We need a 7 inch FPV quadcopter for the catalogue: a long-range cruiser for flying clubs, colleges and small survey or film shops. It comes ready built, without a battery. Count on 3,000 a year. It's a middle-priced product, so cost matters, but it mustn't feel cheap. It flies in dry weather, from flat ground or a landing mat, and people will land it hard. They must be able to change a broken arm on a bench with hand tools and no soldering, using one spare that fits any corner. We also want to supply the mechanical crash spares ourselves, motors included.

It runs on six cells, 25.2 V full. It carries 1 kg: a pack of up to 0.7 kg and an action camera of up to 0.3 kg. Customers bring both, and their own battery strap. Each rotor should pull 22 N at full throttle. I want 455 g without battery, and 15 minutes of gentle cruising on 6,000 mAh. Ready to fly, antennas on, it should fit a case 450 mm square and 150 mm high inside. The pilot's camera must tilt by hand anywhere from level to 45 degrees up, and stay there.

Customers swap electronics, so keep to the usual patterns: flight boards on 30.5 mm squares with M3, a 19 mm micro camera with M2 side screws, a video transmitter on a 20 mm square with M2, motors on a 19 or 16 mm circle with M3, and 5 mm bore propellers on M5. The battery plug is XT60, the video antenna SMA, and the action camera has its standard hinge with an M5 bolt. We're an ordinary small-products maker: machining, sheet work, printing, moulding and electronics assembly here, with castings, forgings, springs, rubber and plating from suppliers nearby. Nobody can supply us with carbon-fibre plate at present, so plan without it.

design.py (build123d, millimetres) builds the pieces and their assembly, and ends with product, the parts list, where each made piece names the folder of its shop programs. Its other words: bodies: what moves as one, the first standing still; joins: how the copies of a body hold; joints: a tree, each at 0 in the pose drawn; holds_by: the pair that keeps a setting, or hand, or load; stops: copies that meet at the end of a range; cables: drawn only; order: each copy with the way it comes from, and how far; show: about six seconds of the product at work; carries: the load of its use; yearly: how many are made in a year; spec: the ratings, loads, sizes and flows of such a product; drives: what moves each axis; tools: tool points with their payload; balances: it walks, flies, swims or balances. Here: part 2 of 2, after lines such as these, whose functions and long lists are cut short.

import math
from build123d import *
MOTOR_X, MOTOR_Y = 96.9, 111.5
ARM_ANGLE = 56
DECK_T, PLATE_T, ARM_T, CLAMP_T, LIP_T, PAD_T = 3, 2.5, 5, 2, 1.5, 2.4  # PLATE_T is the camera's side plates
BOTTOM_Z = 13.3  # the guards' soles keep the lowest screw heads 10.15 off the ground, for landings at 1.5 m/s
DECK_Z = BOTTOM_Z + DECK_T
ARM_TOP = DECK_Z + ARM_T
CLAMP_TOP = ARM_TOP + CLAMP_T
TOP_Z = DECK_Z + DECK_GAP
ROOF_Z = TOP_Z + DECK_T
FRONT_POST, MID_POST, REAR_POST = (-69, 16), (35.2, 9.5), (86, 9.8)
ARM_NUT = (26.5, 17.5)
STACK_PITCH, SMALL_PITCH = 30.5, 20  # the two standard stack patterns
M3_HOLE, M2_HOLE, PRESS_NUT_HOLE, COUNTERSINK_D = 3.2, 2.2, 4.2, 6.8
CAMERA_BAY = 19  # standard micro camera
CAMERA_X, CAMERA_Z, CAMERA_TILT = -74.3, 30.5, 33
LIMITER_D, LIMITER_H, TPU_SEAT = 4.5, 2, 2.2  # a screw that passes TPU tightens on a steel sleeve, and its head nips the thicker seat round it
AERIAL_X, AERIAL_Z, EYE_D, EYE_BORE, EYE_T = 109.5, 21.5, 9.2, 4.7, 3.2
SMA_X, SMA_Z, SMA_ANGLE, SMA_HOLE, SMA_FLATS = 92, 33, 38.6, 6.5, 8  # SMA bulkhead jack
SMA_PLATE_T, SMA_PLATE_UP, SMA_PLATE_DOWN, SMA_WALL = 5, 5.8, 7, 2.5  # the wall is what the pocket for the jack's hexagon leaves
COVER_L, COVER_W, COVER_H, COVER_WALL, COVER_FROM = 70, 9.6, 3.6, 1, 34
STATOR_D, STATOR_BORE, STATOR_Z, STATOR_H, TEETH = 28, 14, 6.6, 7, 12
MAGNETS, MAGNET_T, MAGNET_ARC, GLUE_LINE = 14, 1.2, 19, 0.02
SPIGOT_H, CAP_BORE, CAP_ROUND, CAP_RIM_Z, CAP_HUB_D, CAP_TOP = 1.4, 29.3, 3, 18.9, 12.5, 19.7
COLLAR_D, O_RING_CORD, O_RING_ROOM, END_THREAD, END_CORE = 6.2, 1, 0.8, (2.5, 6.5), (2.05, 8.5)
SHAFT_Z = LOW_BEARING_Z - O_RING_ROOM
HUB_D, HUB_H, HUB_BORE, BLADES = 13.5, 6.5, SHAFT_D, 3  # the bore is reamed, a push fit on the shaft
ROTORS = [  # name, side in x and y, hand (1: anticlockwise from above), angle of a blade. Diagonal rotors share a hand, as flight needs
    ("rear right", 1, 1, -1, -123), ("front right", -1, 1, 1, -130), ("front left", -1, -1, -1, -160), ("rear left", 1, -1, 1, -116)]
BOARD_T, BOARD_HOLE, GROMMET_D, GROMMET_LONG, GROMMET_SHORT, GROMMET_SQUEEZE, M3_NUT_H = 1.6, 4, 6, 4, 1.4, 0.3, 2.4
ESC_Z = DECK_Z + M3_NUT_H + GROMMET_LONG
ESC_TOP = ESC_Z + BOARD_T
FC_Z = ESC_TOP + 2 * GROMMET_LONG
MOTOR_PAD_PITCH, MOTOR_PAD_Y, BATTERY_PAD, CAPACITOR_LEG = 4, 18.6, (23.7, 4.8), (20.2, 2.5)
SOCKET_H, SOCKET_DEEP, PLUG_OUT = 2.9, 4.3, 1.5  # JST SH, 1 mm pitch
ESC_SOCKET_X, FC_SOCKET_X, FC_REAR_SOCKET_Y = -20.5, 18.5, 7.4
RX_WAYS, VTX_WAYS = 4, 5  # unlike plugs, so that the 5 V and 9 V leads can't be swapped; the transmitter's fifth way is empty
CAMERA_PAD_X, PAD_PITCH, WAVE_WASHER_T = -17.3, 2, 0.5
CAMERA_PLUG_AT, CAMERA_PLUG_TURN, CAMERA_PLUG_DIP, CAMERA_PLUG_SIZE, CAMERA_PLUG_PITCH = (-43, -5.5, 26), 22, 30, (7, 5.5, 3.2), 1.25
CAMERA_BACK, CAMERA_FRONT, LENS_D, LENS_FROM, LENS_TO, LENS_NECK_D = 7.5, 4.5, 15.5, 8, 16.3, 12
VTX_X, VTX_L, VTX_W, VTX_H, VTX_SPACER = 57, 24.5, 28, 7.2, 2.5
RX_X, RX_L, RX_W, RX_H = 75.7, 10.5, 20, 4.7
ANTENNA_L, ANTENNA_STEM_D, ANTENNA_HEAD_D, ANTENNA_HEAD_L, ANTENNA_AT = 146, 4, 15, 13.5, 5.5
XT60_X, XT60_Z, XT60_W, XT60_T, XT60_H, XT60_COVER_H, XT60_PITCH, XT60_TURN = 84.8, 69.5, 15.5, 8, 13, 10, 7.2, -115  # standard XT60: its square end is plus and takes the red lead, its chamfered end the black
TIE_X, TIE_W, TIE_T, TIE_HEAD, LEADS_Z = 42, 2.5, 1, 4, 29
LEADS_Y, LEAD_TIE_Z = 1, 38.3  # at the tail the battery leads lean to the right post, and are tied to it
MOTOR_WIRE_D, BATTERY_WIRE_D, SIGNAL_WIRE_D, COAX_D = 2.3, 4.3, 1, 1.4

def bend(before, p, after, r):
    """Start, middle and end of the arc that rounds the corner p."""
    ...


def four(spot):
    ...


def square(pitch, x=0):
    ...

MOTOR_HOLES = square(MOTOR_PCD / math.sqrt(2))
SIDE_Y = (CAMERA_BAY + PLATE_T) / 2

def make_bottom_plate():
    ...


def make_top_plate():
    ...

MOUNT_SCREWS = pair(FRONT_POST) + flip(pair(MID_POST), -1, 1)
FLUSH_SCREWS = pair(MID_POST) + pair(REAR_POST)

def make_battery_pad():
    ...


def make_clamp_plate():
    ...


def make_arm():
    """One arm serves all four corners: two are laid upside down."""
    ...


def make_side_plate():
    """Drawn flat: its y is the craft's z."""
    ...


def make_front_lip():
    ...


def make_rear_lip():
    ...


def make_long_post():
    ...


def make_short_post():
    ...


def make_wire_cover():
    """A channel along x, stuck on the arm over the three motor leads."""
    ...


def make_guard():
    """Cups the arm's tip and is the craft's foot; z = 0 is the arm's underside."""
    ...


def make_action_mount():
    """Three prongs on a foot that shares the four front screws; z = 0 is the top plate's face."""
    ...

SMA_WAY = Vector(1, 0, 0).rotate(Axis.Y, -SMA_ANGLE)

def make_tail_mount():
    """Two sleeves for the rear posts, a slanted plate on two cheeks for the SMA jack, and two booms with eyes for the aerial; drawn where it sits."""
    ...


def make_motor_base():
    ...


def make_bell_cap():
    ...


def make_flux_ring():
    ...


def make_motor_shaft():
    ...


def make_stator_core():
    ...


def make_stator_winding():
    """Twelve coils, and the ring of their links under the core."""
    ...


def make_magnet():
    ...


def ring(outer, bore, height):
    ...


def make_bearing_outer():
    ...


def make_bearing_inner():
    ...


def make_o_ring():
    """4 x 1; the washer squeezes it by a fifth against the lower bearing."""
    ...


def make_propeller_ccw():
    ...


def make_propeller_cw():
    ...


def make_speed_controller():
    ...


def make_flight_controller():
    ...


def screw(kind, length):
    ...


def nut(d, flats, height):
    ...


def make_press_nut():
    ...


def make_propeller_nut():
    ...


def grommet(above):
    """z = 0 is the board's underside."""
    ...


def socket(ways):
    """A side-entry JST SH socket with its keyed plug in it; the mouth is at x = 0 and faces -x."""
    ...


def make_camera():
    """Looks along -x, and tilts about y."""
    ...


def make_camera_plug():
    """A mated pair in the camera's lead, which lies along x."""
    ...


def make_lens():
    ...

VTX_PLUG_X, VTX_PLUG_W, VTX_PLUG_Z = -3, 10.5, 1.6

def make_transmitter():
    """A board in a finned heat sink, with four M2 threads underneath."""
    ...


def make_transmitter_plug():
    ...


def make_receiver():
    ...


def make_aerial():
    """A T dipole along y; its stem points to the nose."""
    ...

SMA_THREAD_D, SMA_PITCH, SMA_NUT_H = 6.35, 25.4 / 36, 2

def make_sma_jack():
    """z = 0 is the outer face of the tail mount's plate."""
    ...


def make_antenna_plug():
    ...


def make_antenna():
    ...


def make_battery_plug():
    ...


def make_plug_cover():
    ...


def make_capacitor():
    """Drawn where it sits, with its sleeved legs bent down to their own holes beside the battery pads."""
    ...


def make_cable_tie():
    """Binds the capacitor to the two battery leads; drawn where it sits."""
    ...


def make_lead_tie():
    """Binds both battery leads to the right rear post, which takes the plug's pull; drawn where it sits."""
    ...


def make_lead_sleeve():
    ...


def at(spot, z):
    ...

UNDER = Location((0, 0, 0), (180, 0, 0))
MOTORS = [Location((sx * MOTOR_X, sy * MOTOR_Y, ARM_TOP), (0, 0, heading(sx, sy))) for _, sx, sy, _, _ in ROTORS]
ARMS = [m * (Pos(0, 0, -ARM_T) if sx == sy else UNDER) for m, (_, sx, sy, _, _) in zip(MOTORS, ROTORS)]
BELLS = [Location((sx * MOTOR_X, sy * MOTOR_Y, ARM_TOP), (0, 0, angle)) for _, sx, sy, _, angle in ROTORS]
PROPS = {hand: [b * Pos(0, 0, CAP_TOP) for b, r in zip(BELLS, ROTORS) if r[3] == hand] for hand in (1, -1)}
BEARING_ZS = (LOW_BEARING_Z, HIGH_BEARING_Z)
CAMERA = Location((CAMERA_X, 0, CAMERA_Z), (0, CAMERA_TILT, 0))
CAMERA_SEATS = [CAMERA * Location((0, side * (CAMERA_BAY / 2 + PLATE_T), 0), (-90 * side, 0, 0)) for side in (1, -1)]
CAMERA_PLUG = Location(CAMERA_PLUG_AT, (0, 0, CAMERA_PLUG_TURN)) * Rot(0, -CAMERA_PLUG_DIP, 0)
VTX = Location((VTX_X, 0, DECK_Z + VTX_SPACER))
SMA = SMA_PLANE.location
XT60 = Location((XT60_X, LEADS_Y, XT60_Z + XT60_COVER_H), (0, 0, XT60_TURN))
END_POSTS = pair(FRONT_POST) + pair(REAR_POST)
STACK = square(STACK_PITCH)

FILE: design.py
if __name__ == "__main__":
    arm, clamp_plate, side_plate, long_post, short_post = make_arm(), make_clamp_plate(), make_side_plate(), make_long_post(), make_short_post()
    guard, wire_cover, sleeve = make_guard(), make_wire_cover(), make_lead_sleeve()
    base, cap, flux_ring, shaft, core, winding, magnet = make_motor_base(), make_bell_cap(), make_flux_ring(), make_motor_shaft(), make_stator_core(), make_stator_winding(), make_magnet()
    outer, inner, o_ring, washer = make_bearing_outer(), make_bearing_inner(), make_o_ring(), ring(6, 2.7, 0.5)
    ccw, cw, prop_nut, press_nut, stack_nut = make_propeller_ccw(), make_propeller_cw(), make_propeller_nut(), make_press_nut(), nut(3, 5.5, M3_NUT_H)
    button = {length: screw("ISO7380 M3", length) for length in (10, 12, 14, 25)}
    flush_screw, shaft_screw = screw("ISO10642 M3", 8), screw("ISO7380 M2.5", 5)
    camera_screw, vtx_screw, spacer = screw("ISO7045 M2", 6), screw("ISO7045 M2", 8), ring(4, M2_HOLE, VTX_SPACER)
    wave_washer, limiter = ring(5, M2_HOLE, WAVE_WASHER_T), ring(LIMITER_D, M3_HOLE, LIMITER_H)
    long_grommet, short_grommet, socket_8 = grommet(GROMMET_LONG), grommet(GROMMET_SHORT), socket(8)
    assembly = Compound(children=[
        Location((0, 0, BOTTOM_Z)) * make_bottom_plate(),  # Bottom plate-1
        Location((0, 0, TOP_Z)) * make_top_plate(),  # Top plate-1
        Location((0, 0, ROOF_Z)) * make_battery_pad(),  # Battery pad-1
        *[place * arm for place in ARMS],  # Arm
        *[Location((0, 0, ARM_TOP), (0, 0, turn)) * clamp_plate for turn in (0, 180)],  # Clamp plate
        *[Location((0, side * SIDE_Y + PLATE_T / 2, 0), (90, 0, 0)) * side_plate for side in (1, -1)],  # Side plate
        Location((0, 0, BOTTOM_Z - LIP_T)) * make_front_lip(),  # Front lip-1
        Location((0, 0, BOTTOM_Z - LIP_T)) * make_rear_lip(),  # Rear lip-1
        *[at(spot, DECK_Z) * long_post for spot in END_POSTS],  # Long post
        *[at(spot, CLAMP_TOP) * short_post for spot in four(MID_POST)],  # Short post
        *[at(spot, CLAMP_TOP) * press_nut for spot in four(ARM_NUT)],  # Press nut
        *[at(spot, BOTTOM_Z) * UNDER * button[12] for spot in four(ARM_NUT)],  # Arm screw
        *[at(spot, BOTTOM_Z) * UNDER * button[14] for spot in four(MID_POST)],  # Post screw
        *[at(spot, BOTTOM_Z - LIP_T) * UNDER * button[10] for spot in END_POSTS],  # Lip screw
        *[at(spot, ROOF_Z) * flush_screw for spot in FLUSH_SCREWS],  # Top screw
        Location((0, 0, ROOF_Z)) * make_action_mount(),  # Action mount-1
        *[at(spot, ROOF_Z) * limiter for spot in MOUNT_SCREWS],  # Mount sleeve
        *[at(spot, ROOF_Z + LIMITER_H) * button[10] for spot in MOUNT_SCREWS],  # Mount screw
        Location((0, 0, 0)) * make_tail_mount(),  # Tail mount-1
        *[m * Pos(0, 0, -ARM_T) * guard for m in MOTORS],  # Guard
        *[m * Pos(-COVER_FROM - COVER_L, 0, 0) * wire_cover for m in MOTORS],  # Wire cover
        *[m * Pos(-28, 0, 0) * sleeve for m in MOTORS],  # Lead sleeve
        *[m * at(spot, -ARM_T - LIMITER_H) * limiter for m in MOTORS for spot in MOTOR_HOLES],  # Guard sleeve
        *[m * at(spot, -ARM_T - LIMITER_H) * UNDER * button[10] for m in MOTORS for spot in MOTOR_HOLES],  # Guard screw
        *[m * base for m in MOTORS],  # Motor base
        *[m * core for m in MOTORS],  # Stator core
        *[m * winding for m in MOTORS],  # Stator winding
        *[m * Pos(0, 0, z) * outer for m in MOTORS for z in BEARING_ZS],  # Bearing outer ring
        *[b * Pos(0, 0, z) * inner for b in BELLS for z in BEARING_ZS],  # Bearing inner ring
        *[b * shaft for b in BELLS],  # Motor shaft
        *[b * cap for b in BELLS],  # Bell cap
        *[b * flux_ring for b in BELLS],  # Flux ring
        *[b * Rot(0, 0, k * 360 / MAGNETS - MAGNET_ARC / 2) * magnet for b in BELLS for k in range(MAGNETS)],  # Magnet
        *[b * Pos(0, 0, SHAFT_Z + O_RING_ROOM / 2) * o_ring for b in BELLS],  # O-ring
        *[b * Pos(0, 0, SHAFT_Z - 0.5) * washer for b in BELLS],  # Shaft washer
        *[b * Pos(0, 0, SHAFT_Z - 0.5) * UNDER * shaft_screw for b in BELLS],  # Shaft screw
        *[place * cw for place in PROPS[-1]],  # Propeller CW
        *[place * ccw for place in PROPS[1]],  # Propeller CCW
        *[b * Pos(0, 0, CAP_TOP + HUB_H) * prop_nut for b in BELLS],  # Propeller nut
        *[at(spot, BOTTOM_Z) * UNDER * button[25] for spot in STACK],  # Stack screw
        *[at(spot, z) * stack_nut for z in (DECK_Z, FC_Z + BOARD_T + GROMMET_SHORT - GROMMET_SQUEEZE) for spot in STACK],  # Stack nut
        *[at(spot, ESC_Z) * long_grommet for spot in STACK],  # Long grommet
        *[at(spot, FC_Z) * short_grommet for spot in STACK],  # Short grommet
        Location((0, 0, ESC_Z)) * make_speed_controller(),  # Speed controller-1
        Location((0, 0, FC_Z)) * make_flight_controller(),  # Flight controller-1
        Location((ESC_SOCKET_X, 0, ESC_Z + BOARD_T)) * socket_8,  # Harness socket-1
        Location((-FC_SOCKET_X, 0, FC_Z)) * UNDER * socket_8,  # Harness socket-2
        Location((FC_SOCKET_X, FC_REAR_SOCKET_Y, FC_Z), (0, 180, 0)) * socket(RX_WAYS),  # Signal socket-1
        Location((FC_SOCKET_X, -FC_REAR_SOCKET_Y, FC_Z), (0, 180, 0)) * socket(VTX_WAYS),  # Transmitter socket-1
        Location((0, 0, 0)) * make_capacitor(),  # Capacitor-1
        Location((0, 0, 0)) * make_cable_tie(),  # Cable tie-1
        Location((0, 0, 0)) * make_lead_tie(),  # Lead tie-1
        XT60 * make_battery_plug(),  # Battery plug-1
        XT60 * make_plug_cover(),  # Plug cover-1
        CAMERA * make_camera(),  # Camera-1
        CAMERA * make_lens(),  # Lens-1
        *[seat * wave_washer for seat in CAMERA_SEATS],  # Wave washer
        *[seat * Pos(0, 0, WAVE_WASHER_T) * camera_screw for seat in CAMERA_SEATS],  # Camera screw
        CAMERA_PLUG * make_camera_plug(),  # Camera plug-1
        VTX * make_transmitter(),  # Transmitter-1
        VTX * make_transmitter_plug(),  # Transmitter plug-1
        *[at(spot, DECK_Z) * spacer for spot in square(SMALL_PITCH, VTX_X)],  # Spacer
        *[at(spot, BOTTOM_Z) * UNDER * vtx_screw for spot in square(SMALL_PITCH, VTX_X)],  # Transmitter screw
        Location((RX_X, 0, DECK_Z)) * make_receiver(),  # Receiver-1
        Location((AERIAL_X, 0, AERIAL_Z)) * make_aerial(),  # Aerial-1
        SMA * make_sma_jack(),  # SMA jack-1
        SMA * nut(SMA_THREAD_D, SMA_FLATS, SMA_NUT_H),  # SMA nut-1
        SMA * Pos(0, 0, ANTENNA_AT) * make_antenna_plug(),  # Antenna plug-1
        SMA * Pos(0, 0, ANTENNA_AT) * make_antenna(),  # Antenna-1
    ])


# ================================================================ product
def made(folder, material, finish):
    return {"folder": folder, "material": material, "finish": finish}


def bought(name, finish, material=None, grams=None, *threads):
    facts = {"bought": name, "finish": finish, "material": material, "grams": grams, "threads": list(threads)}
    return {key: value for key, value in facts.items() if value}


def thread(male, d, pitch, start, end):
    return {"male": male, "d": d, "pitch": pitch, "from": list(start), "to": list(end)}


# at full thrust a motor rises 2 mm and its arm bears 70 MPa. The other plates, which the posts brace into a box, are phenolic laminate
LAMINATE, CARBON, BLACK_ANODISED = "phenolic laminate", "#2c2d2f plastic", "#2c2d2f aluminium"
ARM_ALLOY, CLAMP_ALLOY = "aluminium 7075-T6", "aluminium 6061-T6"  # the press nuts need the softer one
RED, SMOKE, GUNMETAL, BLACK = "#e5242d plastic", "#8b8e92 plastic", "#4d4947 aluminium", "black plastic"  # the propellers' smoke grey is translucent
LIMITER = "plain spacer 3.2 x 4.5 x 2"
STATOR = "wound stator 2807, 12 teeth, 1300 rpm/V, 25.2 V 42 A, for an outrunner motor"
PIECES = {
    "Bottom plate": made("bottom_plate", LAMINATE, CARBON),
    "Top plate": made("top_plate", LAMINATE, CARBON),
    "Arm": made("arm", ARM_ALLOY, BLACK_ANODISED),
    "Clamp plate": made("clamp_plate", CLAMP_ALLOY, BLACK_ANODISED),
    "Side plate": made("side_plate", LAMINATE, CARBON),
    "Front lip": made("front_lip", LAMINATE, CARBON),
    "Rear lip": made("rear_lip", LAMINATE, CARBON),
    "Battery pad": made("battery_pad", "rubber EPDM", "#3f4042 rubber"),
    "Long post": made("long_post", "aluminium 6061-T6", "aluminium"),
    "Short post": made("short_post", "aluminium 6061-T6", "aluminium"),
    "Guard": made("guard", "TPU", RED),
    "Action mount": made("action_mount", "TPU", RED),
    "Tail mount": made("tail_mount", "TPU", RED),
    "Wire cover": made("wire_cover", "PVC", BLACK),
    "Motor base": made("motor_base", "aluminium 7075-T6", GUNMETAL),
    "Bell cap": made("bell_cap", "aluminium 7075-T6", GUNMETAL),
    "Flux ring": made("flux_ring", "mild steel S235", "nickel"),
    "Motor shaft": made("motor_shaft", "stainless steel 420", "stainless steel"),
    "Propeller CW": made("propeller_cw", "PC", SMOKE),
    "Propeller CCW": made("propeller_ccw", "PC", SMOKE),
    "Speed controller": made("speed_controller", "FR4", BLACK),
    "Flight controller": made("flight_controller", "FR4", BLACK),
    "Press nut": bought("CLINCH M3", "blackened steel"),
    "Arm screw": bought("ISO7380 M3x12", "blackened steel"),
    "Post screw": bought("ISO7380 M3x14", "blackened steel"),
    "Lip screw": bought("ISO7380 M3x10", "blackened steel"),
    "Top screw": bought("ISO10642 M3x8", "blackened steel"),
    "Mount screw": bought("ISO7380 M3x10", "stainless steel"),
    "Mount sleeve": bought(LIMITER, "stainless steel", "stainless steel 304"),
    "Guard screw": bought("ISO7380 M3x10", "blackened steel"),  # four hold each motor; tight on its sleeve, the tip stays 1.2 under the winding
    "Guard sleeve": bought(LIMITER, "stainless steel", "stainless steel 304"),
    "Shaft screw": bought("ISO7380 M2.5x5", "blackened steel"),
    "Shaft washer": bought("ISO7089 M2.5", "brass"),
    "Stack screw": bought("ISO7380 M3x25", "blackened steel"),
    "Stack nut": bought("ISO4032 M3", "blackened steel"),
    "Camera screw": bought("ISO7045 M2x6", "stainless steel"),
    "Wave washer": bought("DIN137 M2", "blackened steel"),
    "Transmitter screw": bought("ISO7045 M2x8", "blackened steel"),
    "O-ring": bought("ORING 4x1", "black rubber", "rubber NBR"),
    "Spacer": bought("nylon spacer 2.2 x 4 x 2.5", BLACK, "PA6"),
    "Propeller nut": bought("flanged nylon-insert lock nut M5", "black paint", "aluminium 7075-T6", 0.8, thread(False, 5, 0.8, (0, 0, 0), (0, 0, 6.2))),
    "Stator core": bought(STATOR, "#3a4a44 paint", "electrical steel M270-35A", 11),
    "Stator winding": bought(STATOR, "copper", "copper", 9),
    "Magnet": bought("arc magnet N52H 5.1 x 7 x 1.2", "nickel", "neodymium", 0.31),
    "Bearing outer ring": bought("ball bearing 604ZZ 4 x 12 x 4", "steel", "bearing steel 100Cr6", 1.5),
    "Bearing inner ring": bought("ball bearing 604ZZ 4 x 12 x 4", "steel", "bearing steel 100Cr6", 0.6),
    "Lead sleeve": bought("heat-shrink sleeve 6 x 15", "black rubber", "rubber", 0.1),
    "Long grommet": bought("silicone damping grommet M3 x 9.6", "#f7df1e rubber", "silicone"),
    "Short grommet": bought("silicone damping grommet M3 x 7", "#f7df1e rubber", "silicone"),
    "Harness socket": bought("JST SH socket and keyed plug, 8 ways", "white plastic", "PA6", 0.2),
    "Signal socket": bought(f"JST SH socket and keyed plug, {RX_WAYS} ways", "white plastic", "PA6", 0.1),
    "Transmitter socket": bought(f"JST SH socket and keyed plug, {VTX_WAYS} ways", "white plastic", "PA6", 0.12),
    "Capacitor": bought("electrolytic capacitor 1000 uF 35 V low ESR, legs sleeved", "#4a4420 plastic", None, 2.8),
    "Cable tie": bought("cable tie 2.5 x 100, trimmed", BLACK, "PA6", 0.1),
    "Lead tie": bought("cable tie 2.5 x 100, trimmed", BLACK, "PA6", 0.1),
    "Battery plug": bought("XT60H battery plug 60 A with cover", "#fbe83a plastic", "PA6", 3.5),
    "Plug cover": bought("XT60H battery plug 60 A with cover", "#7c7e82 plastic", "PA6", 0.7),
    "Camera": bought("FPV micro camera 19 x 19 with M2 brass inserts, 5 V 0.6 W", BLACK, "ABS", 6.5, *[thread(False, 2, 0.4, (0, s * CAMERA_BAY / 2, 0), (0, s * (CAMERA_BAY / 2 - 4), 0)) for s in (1, -1)]),
    "Lens": bought("FPV micro camera 19 x 19 with M2 brass inserts, 5 V 0.6 W", "#15171c plastic", "glass", 0.5),
    "Camera plug": bought("inline plug and socket, keyed, 1.25 mm pitch, 3 ways", "white plastic", "PA6", 0.15),
    "Transmitter": bought("video transmitter 5.8 GHz 1.6 W, 9 V 0.7 A", "aluminium", "aluminium 6061-T6", 12, *[thread(False, 2, 0.4, (x, y, 0), (x, y, 4)) for x, y in square(SMALL_PITCH)]),
    "Transmitter plug": bought("video transmitter 5.8 GHz 1.6 W, 9 V 0.7 A", "#f3eedc plastic", "PA6", 0.3),
    "Receiver": bought("radio receiver 915 MHz in shrink sleeve, 5 V 0.1 A", "#4b4044 plastic", None, 1.5),
    "Aerial": bought("T dipole aerial 915 MHz", "black rubber", "rubber", 3),
    "SMA jack": bought("SMA bulkhead jack on a pigtail", "gold", "brass C360", 2.5, thread(True, SMA_THREAD_D, SMA_PITCH, (0, 0, -SMA_WALL), (0, 0, ANTENNA_AT + 4))),
    "SMA nut": bought("SMA nut 1/4-36", "gold", "brass C360", 0.4, thread(False, SMA_THREAD_D, SMA_PITCH, (0, 0, 0), (0, 0, SMA_NUT_H))),
    "Antenna plug": bought("video antenna 5.8 GHz RHCP 146 mm, SMA", "gold", "brass C360", 2, thread(False, SMA_THREAD_D, SMA_PITCH, (0, 0, 0), (0, 0, 4))),
    "Antenna": bought("video antenna 5.8 GHz RHCP 146 mm, SMA", BLACK, "ABS", 7),
}


def copies(name, first, count=1):
    return [f"{name}-{k}" for k in range(first, first + count)]


def of_motor(name, k, each=1):
    """The copies of a piece in motor k, counted from 0."""
    return copies(name, k * each + 1, each)


PROPELLERS = [f"Propeller {'CCW' if r[3] > 0 else 'CW'}-{k // 2 + 1}" for k, r in enumerate(ROTORS)]
TURNING = {"Motor shaft": 1, "Bell cap": 1, "Flux ring": 1, "Magnet": MAGNETS, "Bearing inner ring": 2, "O-ring": 1, "Shaft washer": 1, "Shaft screw": 1, "Propeller nut": 1}
BODIES = {"frame": ["Bottom plate-1"], "camera": ["Camera-1", "Lens-1", *copies("Wave washer", 1, 2), *copies("Camera screw", 1, 2)]}
BODIES |= {f"{r[0]} rotor": [c for name, each in TURNING.items() for c in of_motor(name, k, each)] + [PROPELLERS[k]] for k, r in enumerate(ROTORS)}

JOINS = [["Battery pad-1", "Top plate-1", "glue"], ["Receiver-1", "Bottom plate-1", "glue"],  # both on double-sided tape
         ["Tail mount-1", "Long post-3", "press"], ["Tail mount-1", "Long post-4", "press"], ["Aerial-1", "Tail mount-1", "press"],
         ["Capacitor-1", "Speed controller-1", "solder"], ["Cable tie-1", "Capacitor-1", "tie"], ["Lead tie-1", "Long post-3", "tie"], ["Harness socket-1", "Speed controller-1", "solder"],
         *[[c, "Flight controller-1", "solder"] for c in ("Harness socket-2", "Signal socket-1", "Transmitter socket-1")]]
for n in range(1, 5):
    JOINS += [[f"Press nut-{n}", f"Clamp plate-{(n + 1) // 2}", "press"], [f"Wire cover-{n}", f"Arm-{n}", "glue"], [f"Stator core-{n}", f"Motor base-{n}", "glue"],
              [f"Motor shaft-{n}", f"Bell cap-{n}", "press"], [f"Flux ring-{n}", f"Bell cap-{n}", "press"],
              *[[c, f"Flux ring-{n}", "glue"] for c in of_motor("Magnet", n - 1, MAGNETS)],
              *[[c, f"Motor base-{n}", "press"] for c in of_motor("Bearing outer ring", n - 1, 2)],  # a light press with retaining compound
              [f"Bearing inner ring-{2 * n}", f"Motor shaft-{n}", "press"],  # the upper ring, a light press up to the collar
              [f"Bearing inner ring-{2 * n - 1}", f"Motor shaft-{n}", "glue"]]  # the lower ring, a slide fit with weak thread lock
    THREAD_LOCKED = [("Shaft screw", n, "Motor shaft", n), ("Arm screw", n, "Press nut", n), ("Post screw", n, "Short post", n), ("Lip screw", n, "Long post", n),
                     *[("Guard screw", k, "Motor base", n) for k in range(4 * n - 3, 4 * n + 1)], *[("Stack nut", k, "Stack screw", n) for k in (n, n + 4)],
                     ("Top screw", n, "Short post" if n < 3 else "Long post", n), ("Mount screw", n, "Long post" if n < 3 else "Short post", n), ("Transmitter screw", n, "Transmitter", 1)]
    JOINS += [[f"{a}-{i}", f"{b}-{k}", "glue"] for a, i, b, k in THREAD_LOCKED]  # thread lock, which lets go under a key


# ---------------------------------------------------------------- order of assembly
def put(names, way=None, travel=30):
    step = {"put": [names] if isinstance(names, str) else list(names)}
    return step | {"from": list(way), "travel": travel} if way else step


ABOVE, BELOW = (0, 0, 1), (0, 0, -1)


def motor_steps(k):
    """The magnets go in between the cap's teeth and up to its spigot. Once their glue has set, the rotor is balanced to 3 mg with putty inside the cap's rim.
    The rotor is pressed into the upper bearing while a tube, through the empty lower seat, backs the inner ring and guides the shaft.
    The lower bearing then slides over the shaft, on a drop of weak thread lock, and is pressed home by its outer ring, with the base's foot in a collet.
    The end screw is tightened before the lock sets, so that the O-ring's preload stays."""
    n, (low, high), (low_in, high_in) = k + 1, of_motor("Bearing outer ring", k, 2), of_motor("Bearing inner ring", k, 2)
    return [{"group": f"rotor {n}", "steps": [put(f"Bell cap-{n}"), put(f"Motor shaft-{n}", BELOW), put(f"Flux ring-{n}", BELOW), put(of_motor("Magnet", k, MAGNETS), BELOW)]},
            {"group": f"motor {n}", "steps": [put(f"Motor base-{n}"), put([high, high_in], ABOVE), put([f"Stator core-{n}", f"Stator winding-{n}"], ABOVE), put(f"@rotor {n}", ABOVE),
                                              put([low, low_in], BELOW), put(f"O-ring-{n}", BELOW), put(f"Shaft washer-{n}", BELOW), put(f"Shaft screw-{n}", BELOW)]}]

ORDER = [
    *[step for k in range(4) for step in motor_steps(k)],
    *[{"group": f"clamp {n}", "steps": [put(f"Clamp plate-{n}"), put(copies("Press nut", 2 * n - 1, 2), ABOVE)]} for n in (1, 2)],
    *[{"group": f"guard {k + 1}", "steps": [put(f"Guard-{k + 1}"), put(of_motor("Guard sleeve", k, 4), ABOVE)]} for k in range(4)],
    {"group": "action mount", "steps": [put("Action mount-1"), put(copies("Mount sleeve", 1, 4), BELOW)]},
    {"group": "speed controller", "steps": [put("Speed controller-1"), put("Harness socket-1", ABOVE), put("Capacitor-1", ABOVE), put("Cable tie-1") | {"in_place": "tied"},
                                            put(copies("Long grommet", 1, 4), ABOVE)]},
    {"group": "flight controller", "steps": [put("Flight controller-1"), put(["Harness socket-2", "Signal socket-1", "Transmitter socket-1"], BELOW), put(copies("Short grommet", 1, 4), BELOW)]},
    {"group": "camera", "steps": [put(["Camera-1", "Lens-1"]), put("Side plate-1", (0, 1, 0)), put("Side plate-2", (0, -1, 0)),
                                  *[put(f"{name}-{n}", (0, side, 0)) for name in ("Wave washer", "Camera screw") for n, side in ((1, 1), (2, -1))]]},
    {"group": "tail", "steps": [put("Tail mount-1"), put("SMA jack-1", -SMA_WAY), put("SMA nut-1", SMA_WAY), put("Aerial-1") | {"in_place": "threaded"}]},  # the soft booms are spread and the aerial's wires drawn through the eyes
    put("Bottom plate-1"), put(copies("Stack screw", 1, 4), BELOW), put(copies("Stack nut", 1, 4), ABOVE),
    *[put(c, ABOVE) for c in copies("Arm", 1, 4)], put("@clamp 1", ABOVE), put("@clamp 2", ABOVE), put(copies("Arm screw", 1, 4), BELOW),
    put(copies("Post screw", 1, 4), BELOW), put(copies("Short post", 1, 4), ABOVE),
    put(["Front lip-1", "Rear lip-1"], BELOW), put(copies("Lip screw", 1, 4), BELOW), put(copies("Long post", 1, 4), ABOVE),
    *[put(f"@guard {n}", BELOW) for n in range(1, 5)], *[put(f"@motor {n}", ABOVE) for n in range(1, 5)], put(copies("Guard screw", 1, 16), BELOW),
    put(copies("Lead sleeve", 1, 4), ABOVE),  # each comes shrunk on its motor's leads
    put(copies("Spacer", 1, 4), ABOVE), put(["Transmitter-1", "Transmitter plug-1"], ABOVE), put(copies("Transmitter screw", 1, 4), BELOW), put("Receiver-1", ABOVE),
    put("@speed controller", ABOVE), put(copies("Wire cover", 1, 4), ABOVE),
    put("@flight controller", ABOVE), put(copies("Stack nut", 5, 4), ABOVE), put("@camera", ABOVE), put("Camera plug-1", ABOVE), put("@tail", ABOVE),
    put("Lead tie-1") | {"in_place": "tied"},
    put("Top plate-1", ABOVE, 20), put(copies("Top screw", 1, 4), ABOVE), put("@action mount", ABOVE), put(copies("Mount screw", 1, 4), ABOVE), put("Battery pad-1", ABOVE),
    put(["Battery plug-1", "Plug cover-1"], ABOVE),  # it comes on its leads with the speed controller, and is now bent up through the notch
    put(["Antenna plug-1", "Antenna-1"], SMA_WAY), put(PROPELLERS, ABOVE), put(copies("Propeller nut", 1, 4), ABOVE)]


# ---------------------------------------------------------------- wiring
INSULATION = {"black": "#1e1e20", "red": "#e2372c", "yellow": "#f2d32b", "orange": "#ef8a22", "green": "#3fc9a5", "blue": "#2f62c9", "violet": "#7b3f9e", "white": "#f0f0ec"}


def path(corners, radius):
    """Straight runs between the corners, joined by bends."""
    points = [Vector(c) for c in corners]
    arcs = [points[:1], *(bend(*points[k - 1:k + 2], radius) for k in range(1, len(points) - 1)), points[-1:]]
    edges = []
    for last, arc in zip(arcs, arcs[1:]):
        edges += [Edge.make_line(last[-1], arc[0])] + ([Edge.make_three_point_arc(*arc)] if len(arc) == 3 else [])
    return edges


def cable(d, colour, corners, radius, last_on="frame"):
    edges = path(corners, radius)
    spots = [(e @ 0, e % 0) for e in edges] + [(edges[-1] @ 1, edges[-1] % 1)]
    return {"d": d, "finish": f"{INSULATION[colour]} rubber", "through": [[last_on if k == len(spots) - 1 else "frame", list(p), list(t)] for k, (p, t) in enumerate(spots)]}


def twisted(colours, corners, radius, lay=16):
    """Thin wires laid round each other along one path."""
    wire = Wire(path(corners, radius))
    count, out = round(4 * wire.length / lay), [[] for _ in colours]
    across = Vector(0, 0, 1)
    for k in range(count + 1):
        p, t = wire @ (k / count), wire % (k / count)
        across = (across - t * across.dot(t)).normalized()
        for i, spots in enumerate(out):
            arm = across.rotate(Axis((0, 0, 0), t), 90 * k + 360 * i / len(colours)) * 0.72 * SIGNAL_WIRE_D
            spots.append(["frame", list(p + arm), list((t + t.cross(arm) * 2 * math.pi / lay).normalized())])
    return [{"d": SIGNAL_WIRE_D, "finish": f"{INSULATION[colour]} rubber", "through": spots} for colour, spots in zip(colours, out)]


def motor_lead(sx, sy, phase):
    """From the winding along the arm, over the clamp plate and inside the stack screw to its pad. At the rear the third lead rides on the other two, clear of the battery pad."""
    along = Location((MOTOR_X, MOTOR_Y, ARM_TOP), (0, 0, ARM_ANGLE))
    lane, rise = (0.5, 0.85 * MOTOR_WIRE_D) if sx > 0 and phase == 2 else (phase, 0)
    v, low, high = (1 - phase) * MOTOR_WIRE_D, MOTOR_WIRE_D / 2 + 0.05, ESC_TOP + 2 + rise
    run = [(along * Pos(*p)).position for p in ((-11, v, 4.3), (-14, v, low + 0.55), (-29, v, low + 0.55), (-33, v, low), (-106.5, v, low), (-113, v + 0.9, high + 0.8 - ARM_TOP))]
    y, pad = 10.6 - lane * MOTOR_WIRE_D, (2.5 - phase) * MOTOR_PAD_PITCH
    run += [(run[-1].X - (run[-1].Y - y) / math.tan(math.radians(ARM_ANGLE)), y, high), (pad, y, high), (pad, MOTOR_PAD_Y, ESC_TOP + MOTOR_WIRE_D / 2)]
    return cable(MOTOR_WIRE_D, "black", [(sx * x, sy * y, z) for x, y, z in run], 3.05 * MOTOR_WIRE_D)


def battery_lead(side, colour):
    """From its own tab, between the middle posts and over the transmitter, through the tie and the notch to the plug."""
    y, pad = side * (BATTERY_WIRE_D / 2 + 0.1), (BATTERY_PAD[0], side * BATTERY_PAD[1], ESC_TOP + BATTERY_WIRE_D / 2)
    rise = [(82 - 0.3 * y, 34), (91.2 - 0.8 * y, 54), (XT60_X + 0.45 * y, 64.5), (XT60_X + 0.45 * y, XT60_Z)]
    return cable(BATTERY_WIRE_D, colour, [pad, (40, y, LEADS_Z), (53, y, LEADS_Z), *[(x, y + LEADS_Y, z) for x, z in rise]], 3.05 * BATTERY_WIRE_D)


def harness_wire(k, colour):
    y, low, high = 3.5 - k, ESC_TOP + SOCKET_H / 2, FC_Z - SOCKET_H / 2
    return cable(0.8, colour, [(ESC_SOCKET_X - PLUG_OUT, y, low), (-29.5, y, low), (-29.5, y, high), (-FC_SOCKET_X - PLUG_OUT, y, high)], 2.5)


def camera_wires(k, colour):
    """From the pad down to the inline plug, and from there in a slack loop to the camera's back."""
    y, z, v = (k - 1) * PAD_PITCH, FC_Z + BOARD_T + SIGNAL_WIRE_D / 2, (k - 1) * CAMERA_PLUG_PITCH
    near, far = ([(CAMERA_PLUG * Pos(way * (CAMERA_PLUG_SIZE[0] / 2 + out), v, 0)).position for out in (6, 0)] for way in (1, -1))
    back = [(CAMERA * Pos(CAMERA_BACK + out, v, 0)).position for out in (11, 0)]
    return [cable(SIGNAL_WIRE_D, colour, [(CAMERA_PAD_X, y, z), (-29, y, z), *near], 4), cable(SIGNAL_WIRE_D, colour, [*far[::-1], *back], 3.5, "camera")]


PLUG_X, PLUG_Z = FC_SOCKET_X + PLUG_OUT, FC_Z - SOCKET_H / 2
VTX_PLUG = (VTX_X + VTX_PLUG_X, -VTX_W / 2 - 2.5, DECK_Z + VTX_SPACER + VTX_PLUG_Z + 2)
JACK_END = (SMA * Pos(0, 0, -SMA_WALL - 6)).position
# Rails:  battery, six cells, 25.2 V, 45 A lasting, 90 A for a minute, 165 A for ten seconds: XT60, two 12 AWG leads, speed controller (1000 uF and a surge clamp across its pads).
#         10 V 0.1 A and 3.3 V 0.06 A on the speed controller: gate drivers and the four processors.
#         9 V 1 A, 5 V 1 A and 3.3 V 0.25 A on the flight controller, which takes the battery through the eight-way harness.
#         There is no fuse: the flight controller reads the pack's voltage and current, limits the current to 45 A after a ten-second burst, and warns in the video.
# Motors: each on one 50 A bridge of the speed controller through three 18 AWG leads, 42 A at most; no brake or encoder, position from back EMF.
# Camera: 5 V, ground and video from the flight controller's front pads, through an inline plug. Gyroscope and barometer are on that board.
# Transmitter: 9 V, ground, video and control from the left rear socket, of five ways; coax to the SMA jack.
# Receiver: 5 V, ground and two serial lines from the right rear socket, of four ways; coax to the aerial.
# Stop:   the radio's arming switch and the failsafe end the four throttle signals; pulling the XT60 isolates everything.
CABLES = [
    *[motor_lead(sx, sy, phase) for _, sx, sy, _, _ in ROTORS for phase in range(3)],
    battery_lead(1, "red"), battery_lead(-1, "black"),
    *[harness_wire(k, colour) for k, colour in enumerate(("black", "red", "green", "orange", "yellow", "blue", "violet", "white"))],
    *[wire for k, colour in enumerate(("yellow", "red", "black")) for wire in camera_wires(k, colour)],
    *twisted(("red", "black", "yellow", "green"), [(PLUG_X, -FC_REAR_SOCKET_Y, PLUG_Z), (28, -5.6, 30.9), (40, -5.6, 30.8), (43, -23, 27.5), (VTX_PLUG[0], -23, VTX_PLUG[2] + 2), VTX_PLUG], 5),
    *twisted(("red", "black", "yellow", "white"), [(PLUG_X, FC_REAR_SOCKET_Y, PLUG_Z), (26.5, FC_REAR_SOCKET_Y, PLUG_Z), (26, -7.3, 33.5), (37.5, -5.5, 33.2), (64, -16, 30.5), (68, -20, 21.5), (RX_X + 2, -19, 18.5), (RX_X, -RX_W / 2, 18.5)], 4.5),
    cable(COAX_D, "black", [(VTX_X + VTX_L / 2, 0, 23.5), JACK_END - SMA_WAY * (JACK_END.Z - 23.5) / SMA_WAY.Z, JACK_END], 5),
    cable(SIGNAL_WIRE_D, "black", [(RX_X - 2, -8, DECK_Z + RX_H), (RX_X - 2, -8, 30), (80.5, -4, 28.5), (82, -3, 22.5), (92, 0, AERIAL_Z), (AERIAL_X - 11, 0, AERIAL_Z)], 3.2)]

CAMERA_RANGE = [-44, 38.5]
product = {
    "name": "Mark4 7 inch FPV quadcopter", "yearly": 3000, "pieces": PIECES, "bodies": BODIES, "joins": JOINS, "order": ORDER, "cables": CABLES, "balances": True,
    "joints": [*[{"name": name, "type": "hinge", "on": "frame", "moves": f"{name} rotor", "at": [sx * MOTOR_X, sy * MOTOR_Y, ARM_TOP + STATOR_Z], "axis": [0, 0, hand]} for name, sx, sy, hand, _ in ROTORS],
               {"name": "camera tilt", "type": "hinge", "on": "frame", "moves": "camera", "at": [CAMERA_X, 0, CAMERA_Z], "axis": [0, 1, 0], "range": CAMERA_RANGE, "holds_by": ["Camera-1", "Side plate-1"]}],
    "stops": [{"joint": "camera tilt", "at": end, "between": ["Camera-1", "Top plate-1"]} for end in CAMERA_RANGE],
    # a rotor lifts 3.6 N to hover with the payload (8,300 rpm, 0.045 N m), and 22 N at full throttle (20,100 rpm, 0.28 N m, 39 A); rated is an estimate for one minute
    "drives": [{"joint": r[0], "by": [f"Stator core-{k + 1}", f"Flux ring-{k + 1}"], "rated": 0.2, "peak": 0.3, "speed": 21000 * 6, "brake": False} for k, r in enumerate(ROTORS)],
    "tools": [{"on": "Battery pad-1", "at": [0, 0, ROOF_Z + PAD_T], "payload_kg": 1}],  # the battery, on the pad behind the action mount, and the action camera; neither they nor the battery's straps belong to the craft
    "carries": [{"on": ["Battery pad-1"], "newtons": 60}],  # that payload at full thrust, 6 g
    "show": [{"move": {"camera tilt": -33}, "seconds": 1}, {"move": {"camera tilt": 12}, "seconds": 1}, {"move": {"camera tilt": 0}, "seconds": 0.5},
             {"move": {r[0]: 2160 for r in ROTORS}, "seconds": 4, "steady": True}],
    "spec": {"grams": 455, "volts": 25.2, "mates": [["Bottom plate-1", "holes 30.5"], ["Motor base-1", "PCD 19"]],
             "loads": [{"on": "Propeller nut-1", "newtons": 22, "way": [0, 0, 1], "at": [MOTOR_X, MOTOR_Y, ARM_TOP + CAP_TOP + HUB_H]}, {"joint": "rear right", "newton_metres": 0.3}]}}
